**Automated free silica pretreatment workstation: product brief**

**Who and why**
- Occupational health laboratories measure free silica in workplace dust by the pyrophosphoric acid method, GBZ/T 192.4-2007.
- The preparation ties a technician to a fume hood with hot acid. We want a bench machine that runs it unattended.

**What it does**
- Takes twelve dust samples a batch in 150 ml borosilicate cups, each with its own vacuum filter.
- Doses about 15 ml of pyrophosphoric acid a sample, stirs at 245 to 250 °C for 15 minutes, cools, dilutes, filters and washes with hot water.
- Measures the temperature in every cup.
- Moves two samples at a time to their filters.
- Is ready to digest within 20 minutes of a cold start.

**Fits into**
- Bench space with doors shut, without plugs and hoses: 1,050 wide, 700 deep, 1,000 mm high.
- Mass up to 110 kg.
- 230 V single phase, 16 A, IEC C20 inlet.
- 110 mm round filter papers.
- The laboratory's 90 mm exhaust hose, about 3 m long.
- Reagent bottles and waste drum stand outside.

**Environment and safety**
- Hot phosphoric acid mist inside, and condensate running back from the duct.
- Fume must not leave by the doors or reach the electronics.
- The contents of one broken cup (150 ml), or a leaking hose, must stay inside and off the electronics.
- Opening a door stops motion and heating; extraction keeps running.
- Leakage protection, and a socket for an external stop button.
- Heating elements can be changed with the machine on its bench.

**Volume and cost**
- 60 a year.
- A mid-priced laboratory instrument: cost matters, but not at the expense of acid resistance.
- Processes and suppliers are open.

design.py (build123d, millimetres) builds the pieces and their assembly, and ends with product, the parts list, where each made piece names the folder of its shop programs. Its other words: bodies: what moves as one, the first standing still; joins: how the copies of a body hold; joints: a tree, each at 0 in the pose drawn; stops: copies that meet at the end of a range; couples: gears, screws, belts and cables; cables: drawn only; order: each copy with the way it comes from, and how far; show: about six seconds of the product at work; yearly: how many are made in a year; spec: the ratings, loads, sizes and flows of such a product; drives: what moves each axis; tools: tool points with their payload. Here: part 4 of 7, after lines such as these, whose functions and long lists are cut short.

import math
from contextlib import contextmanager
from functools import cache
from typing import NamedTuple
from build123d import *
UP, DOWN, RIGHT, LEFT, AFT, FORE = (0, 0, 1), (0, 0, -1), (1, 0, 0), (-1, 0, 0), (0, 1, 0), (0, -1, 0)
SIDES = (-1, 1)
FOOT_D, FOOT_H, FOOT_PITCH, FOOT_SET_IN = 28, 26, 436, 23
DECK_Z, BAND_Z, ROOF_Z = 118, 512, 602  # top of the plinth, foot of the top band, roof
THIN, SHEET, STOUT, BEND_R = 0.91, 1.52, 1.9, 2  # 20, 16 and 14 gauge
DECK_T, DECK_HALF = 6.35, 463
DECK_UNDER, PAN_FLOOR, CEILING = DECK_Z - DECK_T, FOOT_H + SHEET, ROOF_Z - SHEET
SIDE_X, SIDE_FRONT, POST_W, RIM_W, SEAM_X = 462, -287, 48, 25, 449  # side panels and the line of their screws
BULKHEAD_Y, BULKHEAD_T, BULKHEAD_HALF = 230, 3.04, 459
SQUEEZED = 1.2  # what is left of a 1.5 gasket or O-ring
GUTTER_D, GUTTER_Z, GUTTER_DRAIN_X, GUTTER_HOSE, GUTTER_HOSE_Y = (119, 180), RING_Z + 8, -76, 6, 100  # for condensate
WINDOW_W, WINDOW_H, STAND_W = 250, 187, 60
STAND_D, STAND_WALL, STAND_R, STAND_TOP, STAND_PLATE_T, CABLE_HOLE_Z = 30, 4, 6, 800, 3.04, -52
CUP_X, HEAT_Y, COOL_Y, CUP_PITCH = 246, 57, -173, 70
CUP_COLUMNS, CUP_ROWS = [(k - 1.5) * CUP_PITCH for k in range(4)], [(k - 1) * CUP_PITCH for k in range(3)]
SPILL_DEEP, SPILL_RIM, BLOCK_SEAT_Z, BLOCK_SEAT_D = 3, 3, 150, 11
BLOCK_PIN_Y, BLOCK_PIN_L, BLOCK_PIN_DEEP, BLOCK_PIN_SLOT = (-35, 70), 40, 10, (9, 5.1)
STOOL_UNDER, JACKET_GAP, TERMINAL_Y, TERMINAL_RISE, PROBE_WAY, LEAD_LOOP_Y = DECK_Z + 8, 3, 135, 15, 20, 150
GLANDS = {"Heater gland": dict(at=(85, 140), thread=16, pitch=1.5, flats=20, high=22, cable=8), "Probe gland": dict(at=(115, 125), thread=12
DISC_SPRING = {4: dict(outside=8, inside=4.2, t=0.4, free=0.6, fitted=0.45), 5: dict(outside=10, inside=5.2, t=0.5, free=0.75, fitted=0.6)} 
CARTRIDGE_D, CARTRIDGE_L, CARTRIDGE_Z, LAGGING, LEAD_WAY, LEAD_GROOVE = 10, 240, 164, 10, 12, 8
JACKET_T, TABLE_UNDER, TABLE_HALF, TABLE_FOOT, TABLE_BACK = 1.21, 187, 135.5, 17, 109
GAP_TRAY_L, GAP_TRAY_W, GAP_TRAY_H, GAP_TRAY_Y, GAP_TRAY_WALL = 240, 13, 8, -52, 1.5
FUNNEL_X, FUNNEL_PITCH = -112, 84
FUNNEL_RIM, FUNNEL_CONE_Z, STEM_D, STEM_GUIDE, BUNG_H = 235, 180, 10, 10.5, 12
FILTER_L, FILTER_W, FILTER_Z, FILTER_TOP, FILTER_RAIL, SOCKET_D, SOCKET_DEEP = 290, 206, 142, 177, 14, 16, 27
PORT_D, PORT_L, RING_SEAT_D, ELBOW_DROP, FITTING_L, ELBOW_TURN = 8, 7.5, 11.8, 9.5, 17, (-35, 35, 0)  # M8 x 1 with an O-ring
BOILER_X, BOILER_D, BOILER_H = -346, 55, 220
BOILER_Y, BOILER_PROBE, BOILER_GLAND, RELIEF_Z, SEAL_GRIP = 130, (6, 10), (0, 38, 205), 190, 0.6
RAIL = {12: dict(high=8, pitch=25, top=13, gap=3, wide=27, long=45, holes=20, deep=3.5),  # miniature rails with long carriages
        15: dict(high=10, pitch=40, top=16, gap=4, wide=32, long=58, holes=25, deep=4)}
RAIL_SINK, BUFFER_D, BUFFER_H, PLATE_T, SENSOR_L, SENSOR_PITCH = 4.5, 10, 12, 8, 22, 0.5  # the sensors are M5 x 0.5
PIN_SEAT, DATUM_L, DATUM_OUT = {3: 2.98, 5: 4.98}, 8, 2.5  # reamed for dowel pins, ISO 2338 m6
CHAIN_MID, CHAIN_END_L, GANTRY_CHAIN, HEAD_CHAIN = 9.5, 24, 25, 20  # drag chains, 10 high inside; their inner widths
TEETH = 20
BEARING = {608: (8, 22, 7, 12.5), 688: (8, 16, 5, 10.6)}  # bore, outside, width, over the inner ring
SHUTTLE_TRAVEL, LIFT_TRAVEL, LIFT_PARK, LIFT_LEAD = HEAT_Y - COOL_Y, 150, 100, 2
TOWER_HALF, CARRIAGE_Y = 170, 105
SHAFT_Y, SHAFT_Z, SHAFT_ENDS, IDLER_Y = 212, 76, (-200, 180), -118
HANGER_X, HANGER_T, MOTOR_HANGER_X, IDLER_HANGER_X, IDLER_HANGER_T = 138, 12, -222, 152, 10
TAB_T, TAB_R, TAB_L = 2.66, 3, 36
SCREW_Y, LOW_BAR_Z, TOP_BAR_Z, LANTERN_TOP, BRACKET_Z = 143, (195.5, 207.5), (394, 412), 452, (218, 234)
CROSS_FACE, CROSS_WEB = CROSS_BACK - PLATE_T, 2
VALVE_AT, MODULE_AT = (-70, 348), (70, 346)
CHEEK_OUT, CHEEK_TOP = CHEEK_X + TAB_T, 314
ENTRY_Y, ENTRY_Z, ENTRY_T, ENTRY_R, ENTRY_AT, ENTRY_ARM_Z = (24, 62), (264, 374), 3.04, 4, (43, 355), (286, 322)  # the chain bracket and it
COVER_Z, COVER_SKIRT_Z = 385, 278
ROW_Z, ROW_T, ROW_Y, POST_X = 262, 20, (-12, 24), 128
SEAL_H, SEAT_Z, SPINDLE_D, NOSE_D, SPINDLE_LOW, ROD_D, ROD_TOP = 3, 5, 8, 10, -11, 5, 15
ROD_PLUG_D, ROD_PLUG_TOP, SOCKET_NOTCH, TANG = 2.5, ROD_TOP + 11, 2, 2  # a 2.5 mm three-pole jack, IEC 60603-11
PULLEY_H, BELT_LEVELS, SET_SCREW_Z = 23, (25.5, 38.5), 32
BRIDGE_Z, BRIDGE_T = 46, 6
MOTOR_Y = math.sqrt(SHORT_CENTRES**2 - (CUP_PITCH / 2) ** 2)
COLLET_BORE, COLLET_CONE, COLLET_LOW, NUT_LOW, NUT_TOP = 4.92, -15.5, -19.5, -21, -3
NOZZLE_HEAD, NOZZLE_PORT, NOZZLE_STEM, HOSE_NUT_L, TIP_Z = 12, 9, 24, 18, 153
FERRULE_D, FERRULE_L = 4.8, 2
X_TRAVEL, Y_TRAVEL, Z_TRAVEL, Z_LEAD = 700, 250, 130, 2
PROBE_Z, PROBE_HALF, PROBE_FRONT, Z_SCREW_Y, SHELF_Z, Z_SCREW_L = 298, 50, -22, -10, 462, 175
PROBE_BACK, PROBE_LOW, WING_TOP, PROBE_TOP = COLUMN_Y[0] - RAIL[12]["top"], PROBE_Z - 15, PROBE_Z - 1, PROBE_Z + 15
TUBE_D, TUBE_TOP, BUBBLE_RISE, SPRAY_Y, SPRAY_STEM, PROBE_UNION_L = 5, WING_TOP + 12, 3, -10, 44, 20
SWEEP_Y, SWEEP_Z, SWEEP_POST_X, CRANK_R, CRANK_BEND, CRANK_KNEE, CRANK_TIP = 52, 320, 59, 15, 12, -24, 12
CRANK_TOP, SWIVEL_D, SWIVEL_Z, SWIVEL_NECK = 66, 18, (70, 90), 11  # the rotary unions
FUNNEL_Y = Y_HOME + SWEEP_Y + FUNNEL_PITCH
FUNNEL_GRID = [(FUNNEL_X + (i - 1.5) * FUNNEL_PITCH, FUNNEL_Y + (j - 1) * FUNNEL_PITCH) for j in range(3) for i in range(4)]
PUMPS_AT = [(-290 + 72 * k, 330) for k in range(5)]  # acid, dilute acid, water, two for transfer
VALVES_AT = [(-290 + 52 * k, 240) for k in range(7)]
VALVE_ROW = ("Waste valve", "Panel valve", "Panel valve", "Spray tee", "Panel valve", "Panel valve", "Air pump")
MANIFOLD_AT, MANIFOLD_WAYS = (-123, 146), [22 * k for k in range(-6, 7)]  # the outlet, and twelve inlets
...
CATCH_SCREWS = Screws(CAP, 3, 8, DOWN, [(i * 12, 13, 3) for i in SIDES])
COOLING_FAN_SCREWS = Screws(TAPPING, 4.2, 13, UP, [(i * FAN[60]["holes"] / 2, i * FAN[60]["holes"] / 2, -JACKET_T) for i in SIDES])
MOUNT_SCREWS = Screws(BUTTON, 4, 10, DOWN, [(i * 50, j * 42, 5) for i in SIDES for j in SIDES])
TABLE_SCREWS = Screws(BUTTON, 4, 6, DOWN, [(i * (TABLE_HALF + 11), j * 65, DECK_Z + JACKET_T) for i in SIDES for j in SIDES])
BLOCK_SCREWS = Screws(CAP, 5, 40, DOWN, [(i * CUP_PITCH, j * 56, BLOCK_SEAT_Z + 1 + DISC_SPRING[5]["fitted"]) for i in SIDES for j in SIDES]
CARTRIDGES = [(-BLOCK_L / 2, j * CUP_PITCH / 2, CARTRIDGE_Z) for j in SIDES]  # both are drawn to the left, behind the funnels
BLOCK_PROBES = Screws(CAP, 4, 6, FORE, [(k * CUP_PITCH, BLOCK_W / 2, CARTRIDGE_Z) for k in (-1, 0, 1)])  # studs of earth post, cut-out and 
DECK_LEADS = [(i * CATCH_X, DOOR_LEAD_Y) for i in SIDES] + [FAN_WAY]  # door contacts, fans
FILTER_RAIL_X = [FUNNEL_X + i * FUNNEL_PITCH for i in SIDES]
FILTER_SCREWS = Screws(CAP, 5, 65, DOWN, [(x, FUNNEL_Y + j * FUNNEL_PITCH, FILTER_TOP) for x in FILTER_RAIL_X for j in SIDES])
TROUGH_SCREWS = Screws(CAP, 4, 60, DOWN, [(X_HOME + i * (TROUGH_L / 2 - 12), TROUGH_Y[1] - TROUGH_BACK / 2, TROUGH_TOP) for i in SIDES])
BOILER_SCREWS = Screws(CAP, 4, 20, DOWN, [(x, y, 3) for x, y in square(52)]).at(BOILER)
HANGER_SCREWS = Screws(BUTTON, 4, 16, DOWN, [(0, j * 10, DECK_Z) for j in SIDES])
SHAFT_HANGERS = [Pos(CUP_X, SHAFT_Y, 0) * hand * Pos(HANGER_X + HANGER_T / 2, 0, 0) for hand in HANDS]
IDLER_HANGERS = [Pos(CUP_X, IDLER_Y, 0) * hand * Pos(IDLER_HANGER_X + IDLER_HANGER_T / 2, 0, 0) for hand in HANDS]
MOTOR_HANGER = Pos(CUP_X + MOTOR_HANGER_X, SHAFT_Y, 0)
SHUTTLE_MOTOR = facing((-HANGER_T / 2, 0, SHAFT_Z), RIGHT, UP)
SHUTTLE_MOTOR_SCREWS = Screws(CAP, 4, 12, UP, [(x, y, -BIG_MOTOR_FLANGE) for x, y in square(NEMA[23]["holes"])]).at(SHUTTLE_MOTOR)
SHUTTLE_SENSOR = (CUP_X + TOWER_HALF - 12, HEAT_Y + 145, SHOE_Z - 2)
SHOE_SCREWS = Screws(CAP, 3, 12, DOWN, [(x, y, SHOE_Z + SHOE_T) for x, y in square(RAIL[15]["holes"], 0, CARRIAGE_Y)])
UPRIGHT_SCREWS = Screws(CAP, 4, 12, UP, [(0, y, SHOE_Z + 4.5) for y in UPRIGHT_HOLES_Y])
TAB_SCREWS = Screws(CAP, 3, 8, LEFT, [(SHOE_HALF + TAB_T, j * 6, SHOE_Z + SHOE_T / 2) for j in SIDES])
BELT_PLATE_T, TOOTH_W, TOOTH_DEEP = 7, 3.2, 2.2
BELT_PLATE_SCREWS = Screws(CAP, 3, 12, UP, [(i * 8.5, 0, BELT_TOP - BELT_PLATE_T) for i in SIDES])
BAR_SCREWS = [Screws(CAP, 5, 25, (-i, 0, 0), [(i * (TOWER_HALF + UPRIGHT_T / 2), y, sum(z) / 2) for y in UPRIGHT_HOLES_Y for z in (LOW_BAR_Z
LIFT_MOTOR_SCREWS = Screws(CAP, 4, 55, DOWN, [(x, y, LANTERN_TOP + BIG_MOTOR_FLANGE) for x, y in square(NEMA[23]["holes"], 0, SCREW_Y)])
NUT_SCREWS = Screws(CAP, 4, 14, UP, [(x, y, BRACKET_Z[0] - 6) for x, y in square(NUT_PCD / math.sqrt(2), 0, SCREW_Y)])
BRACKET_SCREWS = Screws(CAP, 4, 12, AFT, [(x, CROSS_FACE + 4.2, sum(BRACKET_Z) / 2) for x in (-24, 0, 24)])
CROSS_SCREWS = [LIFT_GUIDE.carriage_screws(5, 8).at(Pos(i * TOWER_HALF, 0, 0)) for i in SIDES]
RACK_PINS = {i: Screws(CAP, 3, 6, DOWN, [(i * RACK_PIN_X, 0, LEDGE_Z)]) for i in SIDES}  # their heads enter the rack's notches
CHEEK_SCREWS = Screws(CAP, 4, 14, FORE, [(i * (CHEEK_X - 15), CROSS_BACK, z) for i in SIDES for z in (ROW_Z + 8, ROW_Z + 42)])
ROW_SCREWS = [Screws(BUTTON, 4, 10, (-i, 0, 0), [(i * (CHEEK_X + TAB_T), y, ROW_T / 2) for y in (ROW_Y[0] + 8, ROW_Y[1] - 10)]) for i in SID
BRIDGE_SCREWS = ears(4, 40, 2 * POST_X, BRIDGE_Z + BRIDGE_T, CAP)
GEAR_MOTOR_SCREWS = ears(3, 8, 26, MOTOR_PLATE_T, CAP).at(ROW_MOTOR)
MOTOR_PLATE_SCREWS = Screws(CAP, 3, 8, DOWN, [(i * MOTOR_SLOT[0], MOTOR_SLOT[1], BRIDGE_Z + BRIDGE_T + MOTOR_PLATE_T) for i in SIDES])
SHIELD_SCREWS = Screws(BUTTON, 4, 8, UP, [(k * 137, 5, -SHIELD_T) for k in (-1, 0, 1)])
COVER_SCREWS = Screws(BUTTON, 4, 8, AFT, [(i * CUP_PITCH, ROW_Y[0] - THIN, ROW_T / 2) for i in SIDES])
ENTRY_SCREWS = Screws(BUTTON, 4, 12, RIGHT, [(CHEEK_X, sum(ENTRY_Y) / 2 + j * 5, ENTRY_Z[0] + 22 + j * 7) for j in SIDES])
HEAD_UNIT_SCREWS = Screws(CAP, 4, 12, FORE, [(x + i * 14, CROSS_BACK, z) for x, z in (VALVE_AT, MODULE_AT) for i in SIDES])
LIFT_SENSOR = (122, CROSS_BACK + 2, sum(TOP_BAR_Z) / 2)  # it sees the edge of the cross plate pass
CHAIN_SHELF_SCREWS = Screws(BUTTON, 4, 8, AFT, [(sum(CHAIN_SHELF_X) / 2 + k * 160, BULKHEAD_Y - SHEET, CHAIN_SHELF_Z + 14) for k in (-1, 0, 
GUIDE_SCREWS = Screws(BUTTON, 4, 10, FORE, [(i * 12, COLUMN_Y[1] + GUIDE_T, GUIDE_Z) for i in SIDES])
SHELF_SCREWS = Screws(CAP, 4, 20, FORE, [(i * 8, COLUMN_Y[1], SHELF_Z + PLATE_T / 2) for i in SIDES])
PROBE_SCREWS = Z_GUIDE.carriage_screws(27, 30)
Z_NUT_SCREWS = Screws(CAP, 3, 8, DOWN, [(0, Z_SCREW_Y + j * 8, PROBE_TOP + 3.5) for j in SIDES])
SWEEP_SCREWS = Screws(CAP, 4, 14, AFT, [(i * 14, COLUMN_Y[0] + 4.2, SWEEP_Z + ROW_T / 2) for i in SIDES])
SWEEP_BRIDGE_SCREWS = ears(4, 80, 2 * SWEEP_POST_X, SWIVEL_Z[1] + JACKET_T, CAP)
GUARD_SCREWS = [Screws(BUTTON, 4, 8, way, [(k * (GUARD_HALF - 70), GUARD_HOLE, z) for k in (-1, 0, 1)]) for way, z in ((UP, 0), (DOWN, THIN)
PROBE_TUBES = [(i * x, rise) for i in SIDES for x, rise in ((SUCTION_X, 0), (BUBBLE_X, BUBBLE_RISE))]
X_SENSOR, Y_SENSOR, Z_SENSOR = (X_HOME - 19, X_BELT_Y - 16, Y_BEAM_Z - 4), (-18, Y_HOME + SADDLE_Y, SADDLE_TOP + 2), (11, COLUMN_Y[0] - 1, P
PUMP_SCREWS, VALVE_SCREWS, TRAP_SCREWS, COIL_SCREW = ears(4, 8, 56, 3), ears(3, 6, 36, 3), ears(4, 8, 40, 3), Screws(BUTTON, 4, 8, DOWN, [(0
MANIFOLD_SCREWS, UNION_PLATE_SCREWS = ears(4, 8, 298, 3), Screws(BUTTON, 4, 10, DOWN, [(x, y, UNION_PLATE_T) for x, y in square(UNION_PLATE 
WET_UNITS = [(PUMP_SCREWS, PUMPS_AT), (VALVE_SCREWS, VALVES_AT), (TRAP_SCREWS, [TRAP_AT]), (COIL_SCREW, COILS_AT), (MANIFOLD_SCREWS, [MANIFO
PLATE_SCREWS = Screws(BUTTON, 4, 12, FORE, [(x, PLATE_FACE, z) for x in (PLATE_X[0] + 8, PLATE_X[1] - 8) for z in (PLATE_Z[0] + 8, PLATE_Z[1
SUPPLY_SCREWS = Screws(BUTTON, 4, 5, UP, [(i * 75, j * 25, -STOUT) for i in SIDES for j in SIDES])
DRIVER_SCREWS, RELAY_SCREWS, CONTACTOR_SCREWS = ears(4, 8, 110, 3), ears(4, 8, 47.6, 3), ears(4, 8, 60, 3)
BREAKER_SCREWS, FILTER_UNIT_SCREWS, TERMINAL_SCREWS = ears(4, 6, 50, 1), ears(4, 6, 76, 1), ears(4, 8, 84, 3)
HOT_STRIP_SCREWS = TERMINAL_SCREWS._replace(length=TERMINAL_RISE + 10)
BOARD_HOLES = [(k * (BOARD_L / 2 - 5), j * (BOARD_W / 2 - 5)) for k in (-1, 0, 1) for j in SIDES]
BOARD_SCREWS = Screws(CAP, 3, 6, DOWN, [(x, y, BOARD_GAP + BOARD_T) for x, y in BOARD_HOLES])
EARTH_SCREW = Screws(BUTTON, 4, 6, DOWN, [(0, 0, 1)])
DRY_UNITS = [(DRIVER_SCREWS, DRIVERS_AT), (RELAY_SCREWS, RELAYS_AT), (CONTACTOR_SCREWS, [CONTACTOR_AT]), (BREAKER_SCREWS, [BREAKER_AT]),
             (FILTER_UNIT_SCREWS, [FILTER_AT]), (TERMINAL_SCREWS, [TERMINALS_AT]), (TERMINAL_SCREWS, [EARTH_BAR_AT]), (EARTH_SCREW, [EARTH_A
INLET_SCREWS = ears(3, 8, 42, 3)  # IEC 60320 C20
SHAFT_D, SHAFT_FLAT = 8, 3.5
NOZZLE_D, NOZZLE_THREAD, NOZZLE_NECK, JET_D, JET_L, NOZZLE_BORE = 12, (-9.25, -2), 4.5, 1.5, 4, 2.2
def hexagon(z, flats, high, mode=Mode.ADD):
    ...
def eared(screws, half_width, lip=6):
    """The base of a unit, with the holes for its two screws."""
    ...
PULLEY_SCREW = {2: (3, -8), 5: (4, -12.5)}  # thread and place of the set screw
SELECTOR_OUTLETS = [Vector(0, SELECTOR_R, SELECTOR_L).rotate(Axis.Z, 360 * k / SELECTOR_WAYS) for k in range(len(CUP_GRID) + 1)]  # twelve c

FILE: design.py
def make_tube_plug():
    with BuildPart() as plug:
        with BuildSketch():
            RectangleRounded(STAND_W, STAND_D, STAND_R)
        extrude(amount=3)
        with BuildSketch():
            RectangleRounded(STAND_W - 2 * STAND_WALL, STAND_D - 2 * STAND_WALL, STAND_R - STAND_WALL)
        extrude(amount=-12)
    return plug.part


def make_tube_bung():
    """Slit for the screen's cable; it keeps the fume out of the stand."""
    with BuildPart() as bung:
        with BuildSketch():
            RectangleRounded(STAND_W - 2 * STAND_WALL + SEAL_GRIP, STAND_D - 2 * STAND_WALL + SEAL_GRIP, STAND_R - STAND_WALL)
            with Locations((0, 2)):
                Circle(2.5, mode=Mode.SUBTRACT)
        extrude(amount=15)
    return bung.part


def make_grommet(inside, outside, sheet):
    with BuildPart() as grommet:
        r, hole = inside / 2, outside / 2
        spun([(r, 2), (hole + 2, 2), (hole + 2, 0), (hole, 0), (hole, -sheet), (hole + 1, -sheet), (hole, -sheet - 2), (r, -sheet - 2)])
    return grommet.part


def make_cable_clip():
    """Stuck down by its foot; the cables run through along y."""
    with BuildPart() as clip:
        pad(wall(6), oblong((-CLIP_W / 2 - 1.5, CLIP_W / 2 + 1.5), (0, CLIP_H + 1.5)), 12)
        pad(wall(6), oblong((-CLIP_W / 2, CLIP_W / 2), (2, CLIP_H)), 12, 2, Mode.SUBTRACT)
    return clip.part


def make_chain_end(width):
    """Cables and hoses are tied to the bar across its tail."""
    half = width / 2
    with BuildPart() as end:
        block((0, CHAIN_END_L), (-half - 2.5, half + 2.5), (0, CHAIN_MID + 7.5))
        block((0, CHAIN_END_L), (-half, half), (2.5, CHAIN_MID + 5), Mode.SUBTRACT)
        block((0, CHAIN_END_L - 6), (-half, half), (2.5, CHAIN_MID + 7.5), Mode.SUBTRACT)
        clear(chain_screws(width, 6))
    return end.part


def make_union(hose, thread, thread_l, inside):
    """Through a panel, or into a port; it grips a hose outside, and another inside where it reaches past its thread."""
    with BuildPart() as union:
        hexagon(0, 14, 5)
        boss([(0, 0, 0)], DOWN, thread, thread_l)
        boss([(0, 0, -inside)], UP, hose + 2.5, inside + FITTING_L)
        drill([(0, 0, -inside)], UP, hose, inside + FITTING_L)
    return union.part


def make_hose_nut():
    """With its ferrule, which it squeezes on the port's floor."""
    with BuildPart() as nut:
        turned([(0, 0), (FERRULE_D, 0), (FERRULE_D, FERRULE_L), (6, FERRULE_L), (6, HOSE_NUT_L), (0, HOSE_NUT_L)])
        hexagon(NOZZLE_PORT + 2, 8, HOSE_NUT_L - NOZZLE_PORT - 2)
        drill([(0, 0, 0)], UP, HOSE_D, HOSE_NUT_L)
    return nut.part


def make_spray_nozzle():
    with BuildPart() as nozzle:
        turned([(0, -SPRAY_STEM), (3, -SPRAY_STEM), (4.8, 2 - SPRAY_STEM), (4.8, -10), (6, -10), (6, 0), (7, 0), (7, FITTING_L), (0, FITTING_L)])
        hexagon(0, 8, 6)
        drill([(0, 0, FITTING_L)], DOWN, HOSE_D, 10)
        drill([(0, 0, FITTING_L)], DOWN, 1, FITTING_L + SPRAY_STEM)
    return nozzle.part


def tube_nut(end):
    """The nut of a compression port for a 5 mm tube that ends at this height; its ferrule is drawn a little into the tube."""
    hexagon(end - 10, 12, 9)
    drill([(0, 0, end)], DOWN, TUBE_D - 0.06, 10)


def make_probe_union():
    """Its lower nut is made up on the bench; the hexagon in the middle is held against the hose's nut."""
    with BuildPart() as union:
        boss([(0, 0, -2)], UP, 7, PROBE_UNION_L + 2)
        hexagon(4, 10, 5)
        hexagon(PROBE_UNION_L - 8, 8, 8)
        tube_nut(0)
        drill([(0, 0, 0)], UP, HOSE_D, PROBE_UNION_L)
    return union.part


def make_rotary_union_case():
    """Its neck is M10 x 1, with a flat-bottomed M6 port for a hose nut."""
    low, shoulder = SWIVEL_Z
    with BuildPart() as case:
        boss([(0, 0, low)], UP, SWIVEL_D, shoulder - low)
        boss([(0, 0, shoulder)], UP, 10, SWIVEL_NECK)
        for j in SIDES:
            block((-SWIVEL_D, SWIVEL_D), (j * 8, j * SWIVEL_D), (shoulder - 8, shoulder), Mode.SUBTRACT)
        drill([(0, 0, low)], UP, 8.1, shoulder - low - 4)
        drill([(0, 0, shoulder + SWIVEL_NECK)], DOWN, 6, NOZZLE_PORT)
        drill([(0, 0, low)], UP, NOZZLE_BORE, shoulder + SWIVEL_NECK - low)
    return case.part


def make_rotary_union_rotor():
    length = SWIVEL_Z[1] - 4.1 - CRANK_TOP
    with BuildPart() as rotor:
        boss([(0, 0, CRANK_TOP - 2)], UP, 8, length + 2)
        tube_nut(CRANK_TOP)
        drill([(0, 0, CRANK_TOP)], UP, NOZZLE_BORE, length)
    return rotor.part


def make_stop_socket():
    with BuildPart() as socket:
        spun([(0, -14), (5, -14), (5, 0), (7.5, 0), (7.5, 2), (6, 2), (6, 10), (4, 10), (4, 2), (0, 2)])
    return socket.part


def make_stop_plug():
    """Closes the stop loop; a stop button on a lead is plugged in in its place."""
    with BuildPart() as plug:
        spun([(0, 2), (4.01, 2), (4.01, 10), (6, 10), (6, 15), (5, 16), (0, 16)])
    return plug.part


def make_inlet():
    with BuildPart() as inlet:
        eared(INLET_SCREWS, 16, 5.5)
        pad(level(-24), oblong((-16, 16), (-12, 12)), 24, 2)
        block((-13, 13), (-9.5, 9.5), (-17, 3), Mode.SUBTRACT)
        for x, y in ((-6.5, -4), (6.5, -4), (0, 4)):
            block((x - 2.5, x + 2.5), (y - 1, y + 1), (-31, -3))
    return inlet.part


def make_power_supply():
    with BuildPart() as supply:
        block((-107.5, 107.5), (-57.5, 57.5), (0, 30))
        block((90, 107.5), (-57.5, 57.5), (14, 30), Mode.SUBTRACT)
        boss([(99, 9.5 * k, 14) for k in range(-4, 5)], UP, 7, 3)
        drill([(-40, 0, 30)], DOWN, 56, 2)
        drill([(x, y, 0) for x, y, z in SUPPLY_SCREWS.seats], UP, 4, 4)
    return supply.part


def make_stepper_driver():
    with BuildPart() as driver:
        eared(DRIVER_SCREWS, 37.5, 4.5)
        block((-50, 50), (-37.5, 25), (3, 34))
        block((-45, 45), (25, 37.5), (8, 22))
    return driver.part


def make_solid_state_relay():
    with BuildPart() as relay:
        eared(RELAY_SCREWS, 22.5)
        block((-18, 18), (-22.5, 22.5), (3, 23))
        for j in SIDES:
            block((-29.8, 29.8), (j * 6, j * 22.5), (3, 17))
        boss([(i * 24, j * 13, 17) for i in SIDES for j in SIDES], UP, 7, 3)
    return relay.part


def make_contactor():
    with BuildPart() as contactor:
        eared(CONTACTOR_SCREWS, 17, 5)
        block((-25, 25), (-17, 17), (3, 36))
        for x in (-18, 0, 18):
            for j in SIDES:
                block((x - 3.15, x + 3.15), (j * 9 - 0.4, j * 9 + 0.4), (36, 44))
    return contactor.part


def make_breaker():
    """Two modules wide, on its length of DIN rail."""
    with BuildPart() as breaker:
        eared(BREAKER_SCREWS, 17.5)
        block((-18, 18), (-41, 41), (1, 44))
        block((-18, 18), (-22.5, 22.5), (44, 62))
        block((-15, 15), (0, 8), (62, 70))
    return breaker.part


def make_mains_filter():
    with BuildPart() as unit:
        eared(FILTER_UNIT_SCREWS, 12)
        block((-32, 32), (-25, 25), (0, 22))
        for i in SIDES:
            block((i * 20 - 7, i * 20 + 7), (-13, 13), (22, 30))
    return unit.part


def make_terminal_strip():
    with BuildPart() as strip:
        eared(TERMINAL_SCREWS, 11, 5)
        block((-36, 36), (-11, 11), (3, 16))
        drill([(12 * k - 30, j * 5, 16) for k in range(6) for j in SIDES], DOWN, 7, 4)
    return strip.part


def make_earth_bar():
    with BuildPart() as bar:
        eared(TERMINAL_SCREWS, 5, 5)
        block((-36, 36), (-5, 5), (3, 10))
        drill([(x, 0, 10) for x in EARTH_WAYS], DOWN, 4, 4)
    return bar.part


def make_earth_lug():
    with BuildPart() as lug:
        boss([(0, 0, 0)], UP, 9, 1)
        block((0, 16), (-2.5, 2.5), (0, 1))
        block((8, 16), (-2.5, 2.5), (1, 5))
        clear(EARTH_SCREW)
    return lug.part


# ======================================================== Copies, bodies, joins and the order of assembly

PLACES, BODIES, JOINS, STEPS, COUPLES, JOINTS, STOPS, DRIVES = {}, {"frame": []}, [], [[]], [], [], [], []
HERE = Location()
STANDARD = {CAP: "ISO4762 M", BUTTON: "ISO7380 M", TAPPING: "TAPPING "}
FASTENERS = {}
# Set screws, home sensors, the lift screw's lock nut, and all screws and nuts on the pumps and on what moves go in with medium thread locker.


def copy(piece, place=HERE, body="frame"):
    PLACES.setdefault(piece, []).append(place)
    BODIES.setdefault(body, []).append(f"{piece}-{len(PLACES[piece])}")
    return BODIES[body][-1]


def step(names, way=UP, travel=40):
    STEPS[-1].append({"put": names, "from": [round(v, 6) for v in way], "travel": travel})
    return names


def thread_in(names, *moves):
    """A step of several straight moves, from its place outward."""
    STEPS[-1].append({"put": names, "path": [list(move) for move in moves]})
    return names


def put(piece, place=HERE, body="frame", way=UP, travel=40):
    return step([copy(piece, place, body)], way, travel)[0]


def put_all(piece, places, body="frame", way=UP, travel=40):
    return step([copy(piece, place, body) for place in places], way, travel)


def join(how, names, to):
    JOINS.extend([name, to, how] for name in names)


@contextmanager
def aside(name, way=UP, travel=60, moves=None):
    """What is put inside is built on the bench first, and goes in as one."""
    STEPS.append([])
    yield
    steps = STEPS.pop()
    STEPS[-1].append({"group": name, "steps": steps})
    thread_in([f"@{name}"], *moves) if moves else step([f"@{name}"], way, travel)


def screw(screws, places=(HERE,), body="frame", *moves):
    """moves: the way on from the holes into the open, where it doesn't lead straight out."""
    size = f"{screws.d}x{screws.length}"
    piece = f"{screws.kind} {'' if screws.kind == TAPPING else 'M'}{size}"
    FASTENERS[piece] = {"bought": STANDARD[screws.kind] + size, "finish": "stainless steel"}
    for s in (screws.at(place) for place in places):
        out = -Vector(s.way)
        names = [copy(piece, facing(p, out), body) for p in s.seats]
        thread_in(names, out * (s.length + 2), *moves) if moves else step(names, out, s.length + 2)


def on_side(screws, i):
    return screws._replace(seats=[p for p in screws.seats if p[0] * i > 0])


def press_nuts(screws, grip, sheet):
    nuts = put_all("Press nut", [facing(Vector(p) + Vector(screws.way) * grip, screws.way) for p in screws.seats], way=screws.way, travel=6)
    join("press", nuts, sheet)


def nuts(screws, grip, body="frame", *moves):
    """moves: the way on from a screw's tip into the open, where it doesn't lead straight out."""
    names = [copy(f"Nut M{screws.d}", facing(Vector(p) + Vector(screws.way) * grip, screws.way), body) for p in screws.seats]
    thread_in(names, Vector(screws.way) * (screws.length - grip + 1), *moves) if moves else step(names, screws.way, 8)


def earth_stud(name, t, sheet):
    place = EARTH_STUDS[name]
    join("press", [put("Press stud", place * Pos(0, 0, -t), way=axis(place, DOWN), travel=15)], sheet)
    put("Earth lug", place, way=axis(place), travel=15)
    put("Nut M4", place * Pos(0, 0, 1), way=axis(place), travel=15)


def stick_clips(places, sheet, body="frame"):
    for place in places:
        join("glue", [put("Cable clip", place, body, axis(place), 10)], sheet)  # self-adhesive


def datum_pins(g, frame, body, seat):
    join("press", put_all("Datum pin", [frame * facing(p + Vector(g.up) * (DATUM_OUT - DATUM_L), g.up) for p in g.datums()], body, g.up, DATUM_L), seat)


def chain_end(piece, place, body, width, length, on_sheet=0):
    screws = chain_screws(width, length)
    put(piece, place, body, axis(place), 10)
    screw(screws, [place], body)
    if on_sheet:
        nuts(screws.at(place), screws.seats[0][2] + on_sheet, body)


def screw_in(piece, places):
    """Fittings on O-rings; the z of each place points out of its port."""
    for place in places:
        put("O-ring", place * Pos(0, 0, -SQUEEZED / 2), way=axis(place), travel=5)
        put(piece, place, way=axis(place), travel=PORT_L + 5)


def hose_nuts(mouths, body):
    """The z of each place points out of a flat-bottomed port."""
    put_all("Hose nut", [place * Pos(0, 0, -NOZZLE_PORT) for place in mouths], body, axis(mouths[0]), 15)


def set_screw(d, length, place, z, flat, body):
    """Through a hub whose axis is the z of place, on to the flat of its shaft."""
    put(f"Set screw M{d}x{length}", place * facing((0, -flat - length, z), FORE), body, axis(place, FORE), length + 4)


def bearing(size, place, fixed, turning, seat, way):
    outer, inner = step([copy(f"Bearing {size} outer ring", place, fixed), copy(f"Bearing {size} inner ring", place, turning)], way, 25)
    join("press", [outer], seat)
    return inner


def hinge(name, on, place, **more):
    JOINTS.append({"name": name, "type": "hinge", "on": on, "moves": name, "at": list(place.position), "axis": [round(v, 6) for v in axis(place)], **more})


def guide(rail, g, frame, on, moves, parked=0):
    """Screws a rail down, runs its carriage on from the end, and shuts both ends with buffers.
    The second rail of a pair gets its last turn once the slide has been run along the first."""
    put(rail, frame * g.place(g.travel / 2), on, g.up, 20)
    screw(g.screws(), [frame], on)
    carriage = put(f"{rail.removesuffix(' rail')} carriage", frame * g.place(parked), moves, -Vector(g.along), parked + RAIL[g.size]["long"] + 5)
    studs = g.buffers().at(frame)
    return carriage, put_all("Buffer", [facing(p, g.up) for p in studs.seats], on, g.up, 20)


def slide(name, on, g, frame, fitted, parked=0):
    carriage, buffers = fitted
    ends = [-parked, g.travel - parked]
    JOINTS.append({"name": name, "type": "slide", "on": on, "moves": name, "at": list((frame * g.place(parked)).position), "axis": list(g.along), "range": ends})
    STOPS.extend({"joint": name, "at": end, "between": [carriage, buffer]} for end, buffer in zip(ends, buffers))


def motor(piece, place, on, turns, shaft="shaft", travel=30):
    hinge(turns, on, place)
    return step([copy(piece, place, on), copy(f"{piece} {shaft}", place, turns)], axis(place, DOWN), travel)


def belt(piece, place, body):
    name = copy(piece, place, body)
    STEPS[-1].append({"put": [name], "in_place": "wound"})
    return name


def idler(piece, place, on, turns, drop, grip, thread):
    hinge(turns, on, place)
    stud, wheel = step([copy(f"{piece} stud", place, on), copy(f"{piece} wheel", place, turns)], axis(place), 25)
    put(f"Nut M{thread}", place * facing((0, 0, -drop - grip), DOWN), on, axis(place, DOWN), 12)
    return wheel


def belt_drive(axis_name, turns, pulley, clamp, band, pitch, sense):
    """A motor's pulley pulls a slide by its belt."""
    COUPLES.append({"follows": turns, "drive": axis_name, "ratio": sense * 360 / (TEETH * pitch), "between": [pulley, clamp], "belt": band})


def spindle(bar, place, on, turns):
    """Builds one spindle into its bar, and gives its collet."""
    hinge(turns, on, place)
    join("press", [put("Lip seal", place, on, DOWN, 10)], bar)
    rings = [bearing(688, place * Pos(0, 0, SEAT_Z), on, turns, bar, UP)]
    put("Bearing spacer", place * Pos(0, 0, SEAT_Z + BEARING[688][2]), turns, UP, 20)
    rings.append(bearing(688, place * Pos(0, 0, ROW_T - BEARING[688][2]), on, turns, bar, UP))
    shaft = put("Spindle", place, turns, DOWN, 50)
    join("press", rings, shaft)
    collet = put("Collet", place, turns, DOWN, 10)
    put("Collet nut", place, turns, DOWN, 20)
    return collet


def chuck(piece, top, place, turns, collet):
    held = put(piece, place, turns, DOWN, top - NUT_LOW + 20)
    join("press", [held], collet)  # the nut has 1.7 of thread left to squeeze the collet further


def lay_pulleys(piece, frame, on, wheels, runs):
    """Pulleys on fixed centres are lowered together, with their belts already round them.
    wheels: piece, x and joint of each; runs: each belt's level, driver and follower."""
    with aside(f"{wheels[0][2]} belt", travel=30):
        names = step([copy(wheel, frame * Pos(x, 0, 0) * Rot(0, 0, 0 if x else 180), turns) for wheel, x, turns in wheels])
        bands = [belt(piece, frame * Pos(min(wheels[a][1], wheels[b][1]), 0, z), on) for z, a, b in runs]
    COUPLES.extend({"follows": wheels[b][2], "drive": wheels[a][2], "between": [names[b], names[a]], "belt": band} for (z, a, b), band in zip(runs, bands))
    return names


def build_base():
    pan = put("Base pan")
    press_nuts(HATCH_SCREWS, 2 * SHEET, pan)
    earth_stud("base", SHEET, pan)
    for k, place in enumerate(MEMBERS):
        with aside(f"cross member {k + 1}", travel=100):
            member = put("Cross member", place)
            press_nuts(DECK_SCREWS.at(place), DECK_T + STOUT, member)
            if k:
                press_nuts(MEMBER_REAR_SCREWS.at(place), SHEET + STOUT, member)
        join("weld", [member], pan)  # spot welds along the lower flange
    for place in MEMBERS:
        feet = [(place * Pos(x, y, FOOT_H)).position for x, y in FEET]
        put_all("Foot", [facing(p, DOWN) for p in feet], way=DOWN, travel=20)
        thread_in([copy("Nut M8", Pos(p + Vector(0, 0, SHEET + STOUT))) for p in feet], (0, 0, 15), axis(place, AFT) * 40, (0, 0, 80))
    put("Plinth fascia", way=FORE)
    screw(PLINTH_SCREWS, MEMBERS[:1])


def build_shuttle_drive():
    """Under the deck: motor, cross shaft and two belts."""
    shaft_at = Pos(CUP_X, SHAFT_Y, SHAFT_Z)
    ends = [facing((CUP_X + i * TOWER_HALF, SHAFT_Y, SHAFT_Z), (i, 0, 0), (0, i, 0)) for i in SIDES]
    with aside("cross shaft", DOWN):
        shaft, pulleys = put("Cross shaft", shaft_at, "shuttle motor"), []
        for i, place, end in zip(SIDES, SHAFT_HANGERS, ends):
            seat = put("Shaft hanger", place, way=(i, 0, 0), travel=80)
            ring = copy("Bearing 608 inner ring", place * facing((HANGER_T / 2, 0, SHAFT_Z), LEFT), "shuttle motor")
            outer = copy("Bearing 608 outer ring", PLACES["Bearing 608 inner ring"][-1])
            step([outer, ring], (i, 0, 0), 80)
            join("press", [outer], seat)
            join("press", [ring], shaft)
            pulleys.append(put("Shuttle pulley", end, "shuttle motor", (i, 0, 0), 70))
            set_screw(4, 5, end, PULLEY_SCREW[5][1], SHAFT_FLAT, "shuttle motor")
        coupling = put("Shuttle coupling", shaft_at * facing((SHAFT_ENDS[0] - 3, 0, 0), LEFT), "shuttle motor", LEFT, 20)
        put("Motor hanger", MOTOR_HANGER, way=LEFT)
        case, motor_shaft = motor("Shuttle motor", MOTOR_HANGER * SHUTTLE_MOTOR, "frame", "shuttle motor")
        screw(SHUTTLE_MOTOR_SCREWS, [MOTOR_HANGER])
        join("clamp", [shaft, motor_shaft], coupling)
    screw(HANGER_SCREWS, [*SHAFT_HANGERS, MOTOR_HANGER])
    DRIVES.append({"joint": "shuttle", "by": [case, motor_shaft], "rated": 37, "peak": 75, "speed": 50})
    bands = []
    for i, side, place, pulley in zip(SIDES, ("left", "right"), IDLER_HANGERS, pulleys):
        put("Idler hanger", place, way=DOWN)
        screw(HANGER_SCREWS, [place])
        x = CUP_X + i * TOWER_HALF
        wheel = idler("Shuttle idler", facing((x, IDLER_Y, SHAFT_Z), (i, 0, 0)), "frame", f"{side} shuttle idler", SHUTTLE_IDLER_DROP, IDLER_HANGER_T, 6)
        bands.append(belt("Shuttle belt", facing((x, IDLER_Y, SHAFT_Z), RIGHT, AFT), "frame"))
        COUPLES.append({"follows": f"{side} shuttle idler", "drive": "shuttle motor", "between": [wheel, pulley], "belt": bands[-1]})
    return pulleys, bands


def build_heater(deck):
    """All goes in from above or from the side, so that it is mended through the doors. Nothing live lies lower than 15 over the deck."""
    join("press", put_all("Block pin", [TOWER * Pos(0, y, DECK_UNDER) for y in BLOCK_PIN_Y], travel=10), deck)
    for piece, gland in GLANDS.items():
        put(piece, TOWER * Pos(*gland["at"], DECK_Z), travel=15)
    put_all("Terminal spacer", [HOT_STRIP * Pos(x, y, -TERMINAL_RISE) for x, y, z in HOT_STRIP_SCREWS.seats])
    put("Ceramic terminal block", HOT_STRIP)
    screw(HOT_STRIP_SCREWS, [HOT_STRIP])
    put("Heater stool", TOWER)
    put_all("Ceramic spacer", [TOWER * Pos(x, y, DECK_Z) for x, y, z in BLOCK_SCREWS.seats])
    put("Lagging", TOWER)
    put("Heating block", TOWER, travel=60)
    washers = [TOWER * Pos(x, y, BLOCK_SEAT_Z) for x, y, z in BLOCK_SCREWS.seats]
    put_all("Washer M5", washers)
    put_all("Disc spring", [place * Pos(0, 0, 1) for place in washers])
    screw(BLOCK_SCREWS, [TOWER])
    for piece, seat in zip(("Earth post", "Heater cut-out", "Pt100 probe"), BLOCK_PROBES.seats):
        put("Hot disc spring", TOWER * facing(seat, AFT), way=AFT, travel=15)
        put(piece, TOWER * facing(seat, AFT) * Pos(0, 0, DISC_SPRING[4]["fitted"]), way=AFT, travel=20)
    put_all("Cartridge heater", [TOWER * facing(p, LEFT) for p in CARTRIDGES], way=LEFT, travel=CARTRIDGE_L + 15)
    put("Lagging plug", TOWER, travel=50)
    put("Heater jacket", TOWER, travel=80)
    screw(TABLE_SCREWS, [TOWER])
    join("rests", [put("Gap tray", Pos(CUP_X, GAP_TRAY_Y, DECK_Z), travel=80)], deck)


def build_cooling_table():
    with aside("cooling table", travel=80):
        stand = put("Cooling table", TABLE)
        join("weld", [put("Table rim", TABLE)], stand)  # TIG, all round its inside
        put_all("Cooling fan", [TABLE * place for place in COOLING_FANS], way=FORE)
        screw(COOLING_FAN_SCREWS, [TABLE * place for place in COOLING_FANS])
    screw(TABLE_SCREWS, [TABLE])
    join("rests", thread_in([copy("Spill pan", TABLE)], (0, 0, 4), (0, -2 * TABLE_BACK, 0)), "Deck-1")  # it is drawn out to be emptied

def build_filter_stand():
    put("Drip tray")
    put_all("Funnel rail", [Pos(x, FUNNEL_Y, 0) for x in FILTER_RAIL_X])
    with aside("funnel plate"):
        plate = put("Funnel plate")
        put_all("O-ring", [place * Pos(0, 0, SQUEEZED / 2) for place in ELBOWS], way=DOWN, travel=5)
        put_all("Swivel elbow", ELBOWS, way=DOWN, travel=PORT_L + 5)
        join("press", put_all("Funnel seal", [Pos(x, y, FILTER_TOP) for x, y in FUNNEL_GRID], travel=BUNG_H + 4), plate)
    screw(FILTER_SCREWS)
    with aside("trough"):
        trough = put("Rinse trough")
        join("weld", put_all("Wash well", [Pos(x, y, 0) for x, y in WASH_WELLS]), trough)  # hot-plate welds
        screw_in("Drain fitting", TROUGH_PORTS.values())
    screw(TROUGH_SCREWS)


def build_water_and_vacuum():
    with aside("unions", FORE, 80):
        plate = put("Union plate")
        join("weld", [put("Union well", way=AFT)], plate)  # hot-gas weld, in a centring jig
        for name, (x, z) in UNIONS_AT.items():
            put({HOSE_D: "Reagent union", WASTE_HOSE: "Hose union", ACID_HOSE: "Acid union"}[UNIONS[name]], facing((x, BULKHEAD_Y, z), AFT), way=AFT, travel=100)
        put_all("Panel nut", [on_bulkhead(at) * Pos(0, 0, UNION_PLATE_T) for at in UNIONS_AT.values()], way=FORE, travel=25)
    screw(UNION_PLATE_SCREWS, [on_bulkhead(UNION_WELL_AT)])
    with aside("water heater"):
        put("Water heater", BOILER)
        put("Pt100 probe", BOILER * Pos(*BOILER_PROBE, BOILER_H), travel=12)
        screw_in("Relief valve", [BOILER * RELIEF])
    screw(BOILER_SCREWS, [HERE], "frame", (0, 0, BOILER_H + 30), (0, -100, 0))
    put_all("Rubber mount", [VACUUM_PUMP * Pos(x, y, -MOUNT_H) for x, y, z in MOUNT_SCREWS.seats], travel=10)
    put("Vacuum pump", VACUUM_PUMP)
    screw(MOUNT_SCREWS, [VACUUM_PUMP])


def build_tower():
    """Two uprights with the lift rails, and the lift screw between them."""
    posts = [TOWER * Pos(i * TOWER_HALF, 0, 0) for i in SIDES]
    on_screw = TOWER * Pos(0, SCREW_Y, 0)
    with aside("tower", travel=100):
        low_bar = put("Low bar", TOWER, "shuttle")
        rings = [bearing(688, on_screw * Pos(0, 0, LOW_BAR_Z[1] - 6), "shuttle", "lift motor", low_bar, UP)]
        lead_screw, nut = step([copy("Lift screw", on_screw, "lift motor"), copy("Lift nut", HEAD * Pos(0, SCREW_Y, BRACKET_Z[0]), "lift")], UP, 20)
        put("Nut bracket", HEAD, "lift", UP, 130)
        screw(NUT_SCREWS, [HEAD], "lift")
        top_bar = put("Top bar", TOWER, "shuttle", UP, 50)
        for k in (2, 1):
            rings.append(bearing(608, on_screw * Pos(0, 0, TOP_BAR_Z[1] - k * BEARING[608][2]), "shuttle", "lift motor", top_bar, UP))
            STEPS[-1][-1]["travel"] = 45
        join("press", rings, lead_screw)
        put("Lock nut", on_screw * Pos(0, 0, TOP_BAR_Z[1]), "lift motor", UP, 25)
        put("Home sensor", TOWER * facing(LIFT_SENSOR, FORE), "shuttle", FORE, 30)
        stick_clips([TOWER * facing((TOWER_CLIP_X, SCREW_Y, TOP_BAR_Z[1]), UP, AFT)], top_bar, "shuttle")
        for i, post, screws in zip(SIDES, posts, BAR_SCREWS):
            with aside(f"upright {i + 2}", (i, 0, 0)):
                put("Upright", post, "shuttle")
                put("Shuttle foot", post, "shuttle", DOWN)
                screw(UPRIGHT_SCREWS, [post], "shuttle")
                fitted = guide("Lift rail", LIFT_GUIDE, post, "shuttle", "lift", LIFT_PARK)
            screw(screws, [TOWER], "shuttle")
        put("Lantern", TOWER, "shuttle")
        coupling = put("Lift coupling", on_screw * Pos(0, 0, LANTERN_TOP - 21.5), "lift motor")
        case, shaft = motor("Lift motor", on_screw * facing((0, 0, LANTERN_TOP), DOWN, RIGHT), "shuttle", "lift motor")
        screw(LIFT_MOTOR_SCREWS, [TOWER], "shuttle")
        join("clamp", [lead_screw, shaft], coupling)
    screw(SHOE_SCREWS, posts, "shuttle")
    slide("lift", "shuttle", LIFT_GUIDE, posts[1], fitted, LIFT_PARK)
    COUPLES.append({"follows": "lift motor", "drive": "lift", "ratio": 360 / LIFT_LEAD, "between": [lead_screw, nut], "unit": True})
    DRIVES.append({"joint": "lift", "by": [case, shaft], "rated": 500, "peak": 1000, "speed": 20})  # at full current; the driver is set to 0.7 A, which gives 250 N, to spare the glass


def build_row(row, frame):
    """Four spindles and their motor; gives the place, joint and collet of each."""
    bar, turns = put("Row bar", frame, "lift"), f"{row} stirring"
    places, joints = [frame * Pos(x, 0, 0) for x in CUP_COLUMNS], [f"{row} stirrer {k + 1}" for k in range(len(CUP_COLUMNS))]
    collets = [spindle(bar, place, "lift", joint) for place, joint in zip(places, joints)]
    inner = [lay_pulleys("Long stirrer belt", frame, "lift", [("Spindle pulley", CUP_COLUMNS[k], joints[k]) for k in pair], [(z, 0, 1)])[0]
             for pair, z in zip(((1, 0), (2, 3)), BELT_LEVELS[::-1])]
    put_all("Nozzle", [place * NOZZLE_SEAT for place in places], "lift", axis(NOZZLE_SEAT))
    hose_nuts([place * NOZZLE_SEAT * Pos(0, 0, NOZZLE_HEAD) for place in places], "lift")
    put_all("Bridge spacer", [frame * Pos(i * POST_X, 0, ROW_T) for i in SIDES], "lift")
    put("Row bridge", frame, "lift")
    screw(BRIDGE_SCREWS, [frame], "lift")
    hub = frame * Pos(0, MOTOR_Y, 0) * Rot(0, 0, 180)
    with aside(f"{row} motor"):
        put("Motor plate", frame, "lift")
        case, shaft = motor("Stirring motor", frame * ROW_MOTOR, "lift", turns, travel=40)
        screw(GEAR_MOTOR_SCREWS, [frame], "lift")
        pulley = put("Stirring motor pulley", hub, turns, DOWN, 25)
        set_screw(3, 5, hub, SET_SCREW_Z, 2.5, turns)
    for i, z, wheel, joint in zip(SIDES, BELT_LEVELS, inner, joints[1:]):
        band = belt("Short stirrer belt", frame * facing((0, MOTOR_Y, z), UP, (i * CUP_PITCH / 2, -MOTOR_Y, 0)), "lift")
        COUPLES.append({"follows": joint, "drive": turns, "between": [wheel, pulley], "belt": band})
    screw(MOTOR_PLATE_SCREWS, [frame], "lift")
    for place, joint in zip(places, joints):
        step([copy("Slip ring case", place, "lift"), copy("Slip ring rotor", place, joint), copy("Slip ring tail", place, joint)], UP, 45)
        set_screw(3, 6, place, SET_SCREW_Z, SOCKET_NOTCH, joint)
    DRIVES.append({"joint": turns, "by": [case, shaft], "rated": 0.22, "peak": 0.6, "speed": 1800})
    return list(zip(places, joints, collets))


def build_cheek(piece, i):
    put(piece, HEAD, "lift")
    screw(RACK_PINS[i], [HEAD], "lift")
    nuts(RACK_PINS[i].at(HEAD), TAB_T, "lift")


def build_head():
    rows, stirrers = [HEAD * Pos(0, y, ROW_Z) for y in CUP_ROWS], []
    with aside("stirring head", FORE, 30):
        build_cheek("Left lifting plate", -1)
        for row, frame in zip(("front", "middle", "rear"), rows):
            with aside(f"{row} row", RIGHT, 20):
                stirrers += build_row(row, frame)
            screw(ROW_SCREWS[0], [frame], "lift")
        with aside("right cheek", RIGHT, 40):
            build_cheek("Right lifting plate", 1)
            bracket = put("Chain bracket", HEAD, "lift", RIGHT)
            screw(ENTRY_SCREWS, [HEAD], "lift")
            nuts(ENTRY_SCREWS.at(HEAD), TAB_T + ENTRY_T, "lift")
            join("snap", [put("Grommet", HEAD * facing((CHEEK_OUT + ENTRY_T, *ENTRY_AT), RIGHT), "lift", RIGHT, 7)], bracket)
            chain_end("Head chain moving end", HEAD * HEAD_CHAIN_ENDS[1], "lift", HEAD_CHAIN, 10, on_sheet=ENTRY_T)
        screw(ROW_SCREWS[1], rows, "lift")
        with aside("cross plate", AFT):
            put("Cross plate", HEAD, "lift")
            for piece, (x, z) in (("Dosing valve", VALVE_AT), ("Pt100 module", MODULE_AT)):
                put(piece, HEAD * facing((x, CROSS_FACE, z), FORE, RIGHT), "lift", FORE)
            screw(HEAD_UNIT_SCREWS, [HEAD], "lift")
            hose_nuts([SELECTOR * Pos(port) for port in SELECTOR_OUTLETS], "lift")
        screw(CHEEK_SCREWS, [HEAD], "lift")
        for j, seats in zip(SIDES, (CHEEK_SCREWS.seats[::2], CHEEK_SCREWS.seats[1::2])):
            nuts(CHEEK_SCREWS._replace(seats=seats).at(HEAD), PLATE_T + TAB_T, "lift", (0, 0, j * 100))
        put("Fume shield", rows[1], "lift", DOWN, 30)
        screw(SHIELD_SCREWS, rows, "lift", (0, 0, -30), (0, -250, 0))
        put("Head cover", HEAD, "lift", UP, COVER_Z - ROW_Z + 5)
        screw(COVER_SCREWS, rows[:1], "lift")
        for place, joint, collet in stirrers:
            chuck("Stirring rod", ROD_TOP, place, joint, collet)  # pushed up until its shoulder meets the socket
    for screws in CROSS_SCREWS:
        screw(screws, [HEAD], "lift", (0, -15, 0), (0, 0, 150))
    screw(BRACKET_SCREWS, [HEAD], "lift")


def build_deck():
    with aside("deck", travel=120):
        deck = put("Deck")
        for piece, places in (("Deck grommet", [DECK_WAY]), ("Lead grommet", DECK_LEADS)):
            join("snap", put_all(piece, [Pos(x, y, DECK_Z) for x, y in places], travel=12), deck)
        put("Earth lug", DECK_EARTH)
        screw(EARTH_SCREW, [DECK_EARTH])
        datum_pins(SHUTTLE_GUIDES[1], HERE, "frame", deck)
        fitted = [guide("Shuttle rail", g, HERE, "frame", "shuttle") for g in SHUTTLE_GUIDES]
        slide("shuttle", "frame", SHUTTLE_GUIDES[1], HERE, fitted[1])
        put("Home sensor", facing(SHUTTLE_SENSOR, UP), way=DOWN, travel=30)
        tabs = [TOWER * Pos(i * TOWER_HALF, CARRIAGE_Y, 0) * hand for i, hand in zip(SIDES, HANDS)]
        build_heater(deck)
        build_tower()
        put_all("Drive tab", tabs, "shuttle", DOWN, 45)
        screw(TAB_SCREWS, tabs, "shuttle")
        pulleys, bands = build_shuttle_drive()
        plates = [thread_in([copy("Belt plate", place, "shuttle")], (0, 0, -5), (i * 30, 0, 0))[0] for i, place in zip(SIDES, tabs)]
        screw(BELT_PLATE_SCREWS, tabs, "shuttle")
        for i, place in zip(SIDES, tabs):
            nuts(BELT_PLATE_SCREWS.at(place), BELT_PLATE_T + TAB_T, "shuttle", (0, -TAB_L, 0), (i * 35, 0, 0))
        belt_drive("shuttle", "shuttle motor", pulleys[1], plates[1], bands[1], 5, 1)
        build_head()
        build_filter_stand()
        put_all("Door catch", CATCHES)
        screw(CATCH_SCREWS, CATCHES)
        build_bulkhead()
        build_water_and_vacuum()
        hinges = {side: build_side(i, side, place) for i, side, place in zip(SIDES, DOORS, SIDE_PANELS[::-1])}
    screw(DECK_SCREWS, MEMBERS)
    return hinges


def build_side(i, side, place):
    """A side panel with its post and hinges; it is screwed to the deck from below."""
    with aside(f"{side} side", (i, 0, 0), 80):
        panel = put("Side panel", place)
        earth_stud(side, SHEET, panel)
        for screws, grip in ((SIDE_REAR_SCREWS, SHEET), (SILL_SCREWS, DECK_T), (BEAM_SCREWS, BEAM_SCREWS.seats[0][2] - BAND_Z)):
            press_nuts(on_side(screws, i), grip + SHEET, panel)
        if side == "left":
            stick_clips([facing((SHEET - SIDE_X, GUTTER_HOSE_Y, z), RIGHT, AFT) for z in (260, 430)], panel)
        put("Door post", place, way=(-i, 0, 0))
        hinges = [step([copy("Moving leaf", DOORS[side] * at, f"{side} door"), copy("Fixed leaf", DOORS[side] * at)], FORE) for at in HINGES]
        screw(HINGE_SCREWS, [DOORS[side] * at for at in HINGES])
    screw(on_side(SILL_SCREWS, i))
    screw(on_side(JAMB_FOOT_SCREWS, i))
    return hinges


def build_bulkhead():
    with aside("bulkhead", travel=60):
        bulkhead = put("Bulkhead")
        press_nuts(PLATE_SCREWS, STOUT + PLATE_GAP + BULKHEAD_T, bulkhead)
        for screws, at in [(screws, at) for screws, places in WET_UNITS for at in places if screws is not VALVE_SCREWS]:
            press_nuts(screws.at(on_bulkhead(at)), screws.seats[0][2] + BULKHEAD_T, bulkhead)
        for screws, grip in ((CHAIN_SHELF_SCREWS, SHEET), (GUARD_SCREWS[1].at(RAIL_GUARDS[1]), THIN), (TERMINAL_SCREWS.at(HEATER_STRIP), 3),
                             (UNION_PLATE_SCREWS.at(on_bulkhead(UNION_WELL_AT)), UNION_PLATE_T)):
            press_nuts(screws, grip + BULKHEAD_T, bulkhead)
        earth_stud("bulkhead", BULKHEAD_T, bulkhead)
        join("snap", put_all("Grommet", [on_bulkhead(at) for at in GROMMETS_AT.values()], way=FORE, travel=7), bulkhead)
        stick_clips([facing((CUP_X + x, BULKHEAD_Y, HOSE_LANE[1]), FORE, UP) for x in (-105, 70)], bulkhead)
        for k, at in enumerate(PUMPS_AT):
            name, place = ("acid pump", "rinse acid pump", "water pump", "left transfer pump", "right transfer pump")[k], on_bulkhead(at)
            piece = "Pump" if k else "Acid pump"
            hinge(name, "frame", place)
            DRIVES.append({"joint": name, "by": step([copy(piece, place), copy(f"{piece} rotor", place, name)], FORE, 55), "rated": 0.2, "peak": 0.4, "speed": 1200})
        step([copy(piece, on_bulkhead(at)) for piece, at in zip(VALVE_ROW, VALVES_AT)], FORE)
        for piece, places in (("Funnel valve block", [MANIFOLD_AT]), ("Vacuum trap", [TRAP_AT]), ("Holding coil", COILS_AT)):
            put_all(piece, [on_bulkhead(at) for at in places], way=FORE)
        for screws, places in WET_UNITS:
            screw(screws, [on_bulkhead(at) for at in places])
        put("Terminal strip", HEATER_STRIP, way=AFT)
        screw(TERMINAL_SCREWS, [HEATER_STRIP])
        chain_end("Head chain fixed end", HEAD_CHAIN_ENDS[0], "frame", HEAD_CHAIN, 6)
        with aside("chain shelf", FORE):
            put("Chain shelf")
            chain_end("X chain fixed end", X_CHAIN_ENDS[0], "frame", GANTRY_CHAIN, 8, on_sheet=SHEET)
        screw(CHAIN_SHELF_SCREWS)
    screw(BULKHEAD_SCREWS)


def build_electrical_plate():
    put_all("Plate spacer", [facing((x, PLATE_FACE - STOUT, z), FORE) for x, y, z in PLATE_SCREWS.seats], way=AFT, travel=10)
    with aside("electrical plate", AFT):
        plate = put("Electrical plate")
        for screws, at in [(screws, at) for screws, places in DRY_UNITS for at in places]:
            press_nuts(screws.at(on_plate(at)), screws.seats[0][2] + STOUT, plate)
        join("press", put_all("Standoff", [on_plate(BOARD_AT) * Pos(x, y, -STOUT) for x, y in BOARD_HOLES], way=FORE, travel=12), plate)
        put("Power supply", on_plate(SUPPLY_AT), way=AFT)
        screw(SUPPLY_SCREWS, [on_plate(SUPPLY_AT)])
        put("Controller board", on_plate(BOARD_AT) * Pos(0, 0, BOARD_GAP), way=AFT)
        screw(BOARD_SCREWS, [on_plate(BOARD_AT)])
        for piece, (screws, places) in zip(("Stepper driver", "Solid state relay", "Contactor", "Breaker", "Mains filter", "Terminal strip", "Earth bar", "Earth lug"), DRY_UNITS):
            put_all(piece, [on_plate(at) for at in places], way=AFT)
            screw(screws, [on_plate(at) for at in places])
    screw(PLATE_SCREWS)


def build_transfer_head():
    """The column with the probes' slide in front and the outlet cranks behind."""
    sweep = COLUMN * SWEEP
    datum_pins(Z_GUIDE, COLUMN, "transfer y", put("Column", COLUMN, "transfer y"))
    chain_end("Y chain moving end", COLUMN * Y_CHAIN_ENDS[1], "transfer y", GANTRY_CHAIN, 8)
    put("Hose guide", COLUMN, "transfer y", AFT)
    screw(GUIDE_SCREWS, [COLUMN], "transfer y")
    put("Home sensor", COLUMN * facing(Z_SENSOR, FORE), "transfer y", AFT, 30)
    with aside("sweep", AFT):
        bar = put("Sweep bar", sweep, "transfer y")
        cranks = [("Spindle pulley", i * FUNNEL_PITCH / 2, f"{side} outlet") for i, side in zip(SIDES, ("left", "right"))]
        for wheel, x, joint in cranks:
            chuck("Outlet crank", CRANK_TOP, sweep * Pos(x, 0, 0), joint, spindle(bar, sweep * Pos(x, 0, 0), "transfer y", joint))
        lay_pulleys("Sweep belt", sweep, "transfer y", [*cranks, ("Sweep motor pulley", 0, "outlet sweep")], [(z, 2, k) for k, z in enumerate(BELT_LEVELS)])
        for wheel, x, joint in cranks:
            set_screw(3, 5, sweep * Pos(x, 0, 0), SET_SCREW_Z, ROD_D / 2, joint)
        put_all("Bridge spacer", [sweep * Pos(i * SWEEP_POST_X, 0, ROW_T) for i in SIDES], "transfer y")
        with aside("sweep bridge"):
            put("Sweep bridge", sweep, "transfer y")
            case, shaft = motor("Sweep motor", sweep * BRIDGE_MOTOR, "transfer y", "outlet sweep")
            screw(motor_screws(14, BRIDGE_T), [sweep * BRIDGE_MOTOR], "transfer y")
        for k, (wheel, x, joint) in enumerate(cranks):
            rotor = copy("Rotary union rotor", sweep * Pos(x, 0, 0), joint)
            step([rotor, copy("Rotary union case", sweep * Pos(x, 0, 0), "transfer y")], UP, 15)
            join("press", [rotor], f"Outlet crank-{k + 1}")  # by its ferrule
        necks = [sweep * hand * Pos(FUNNEL_PITCH / 2, 0, SWIVEL_Z[1]) for hand in HANDS]
        put_all("Union spacer", [sweep * Pos(i * SWEEP_POST_X, 0, BRIDGE_Z + BRIDGE_T) for i in SIDES], "transfer y")
        put_all("Union arm", necks, "transfer y")
        screw(SWEEP_BRIDGE_SCREWS, [sweep], "transfer y")
        put_all("Panel nut", [place * Pos(0, 0, JACKET_T) for place in necks], "transfer y", UP, 15)
        hose_nuts([place * Pos(0, 0, SWIVEL_NECK) for place in necks], "transfer y")
        set_screw(3, 5, sweep * Rot(0, 0, 180), SET_SCREW_Z, 2, "outlet sweep")
    screw(SWEEP_SCREWS, [COLUMN], "transfer y")
    DRIVES.append({"joint": "outlet sweep", "by": [case, shaft], "rated": 0.1, "peak": 0.18, "speed": 180})
    slide("transfer z", "transfer y", Z_GUIDE, COLUMN, guide("Z rail", Z_GUIDE, COLUMN, "transfer y", "transfer z", Z_TRAVEL), Z_TRAVEL)


def build_probes():
    with aside("z motor", FORE):
        put("Z shelf", COLUMN, "transfer y")
        case, lead_screw = motor("Z motor", COLUMN * Z_MOTOR, "transfer y", "z motor", "screw", Z_SCREW_L + 5)
        screw(motor_screws(17, PLATE_T), [COLUMN * Z_MOTOR], "transfer y")
    screw(SHELF_SCREWS, [COLUMN], "transfer y")
    with aside("probe bar", DOWN, Z_SCREW_L + 20):
        put("Probe bar", PROBES, "transfer z")
        nut = put("Z nut", PROBES * Pos(0, Z_SCREW_Y, PROBE_TOP), "transfer z", UP, 15)
        screw(Z_NUT_SCREWS, [PROBES], "transfer z")
        put_all("Spray nozzle", [PROBES * Pos(i * CUP_PITCH / 2, SPRAY_Y, WING_TOP) for i in SIDES], "transfer z", UP, SPRAY_STEM + 5)
        for x, rise in PROBE_TUBES:
            with aside(f"probe tube at {x:g}", travel=TUBE_TOP - TIP_Z):
                tube = put("Probe tube", PROBES * Pos(x, 0, rise), "transfer z")
                join("press", [put("Probe union", PROBES * Pos(x, 0, TUBE_TOP + rise), "transfer z", UP, 15)], tube)
            put("Set screw M3x8", PROBES * facing((x, TUBE_D / 2 + 8, PROBE_LOW + 7), AFT), "transfer z", AFT, 12)
    screw(PROBE_SCREWS, [PROBES], "transfer z")
    COUPLES.append({"follows": "z motor", "drive": "transfer z", "ratio": 360 / Z_LEAD, "between": [lead_screw, nut], "unit": True})
    DRIVES.append({"joint": "transfer z", "by": [case, lead_screw], "rated": 100, "peak": 300, "speed": 40})
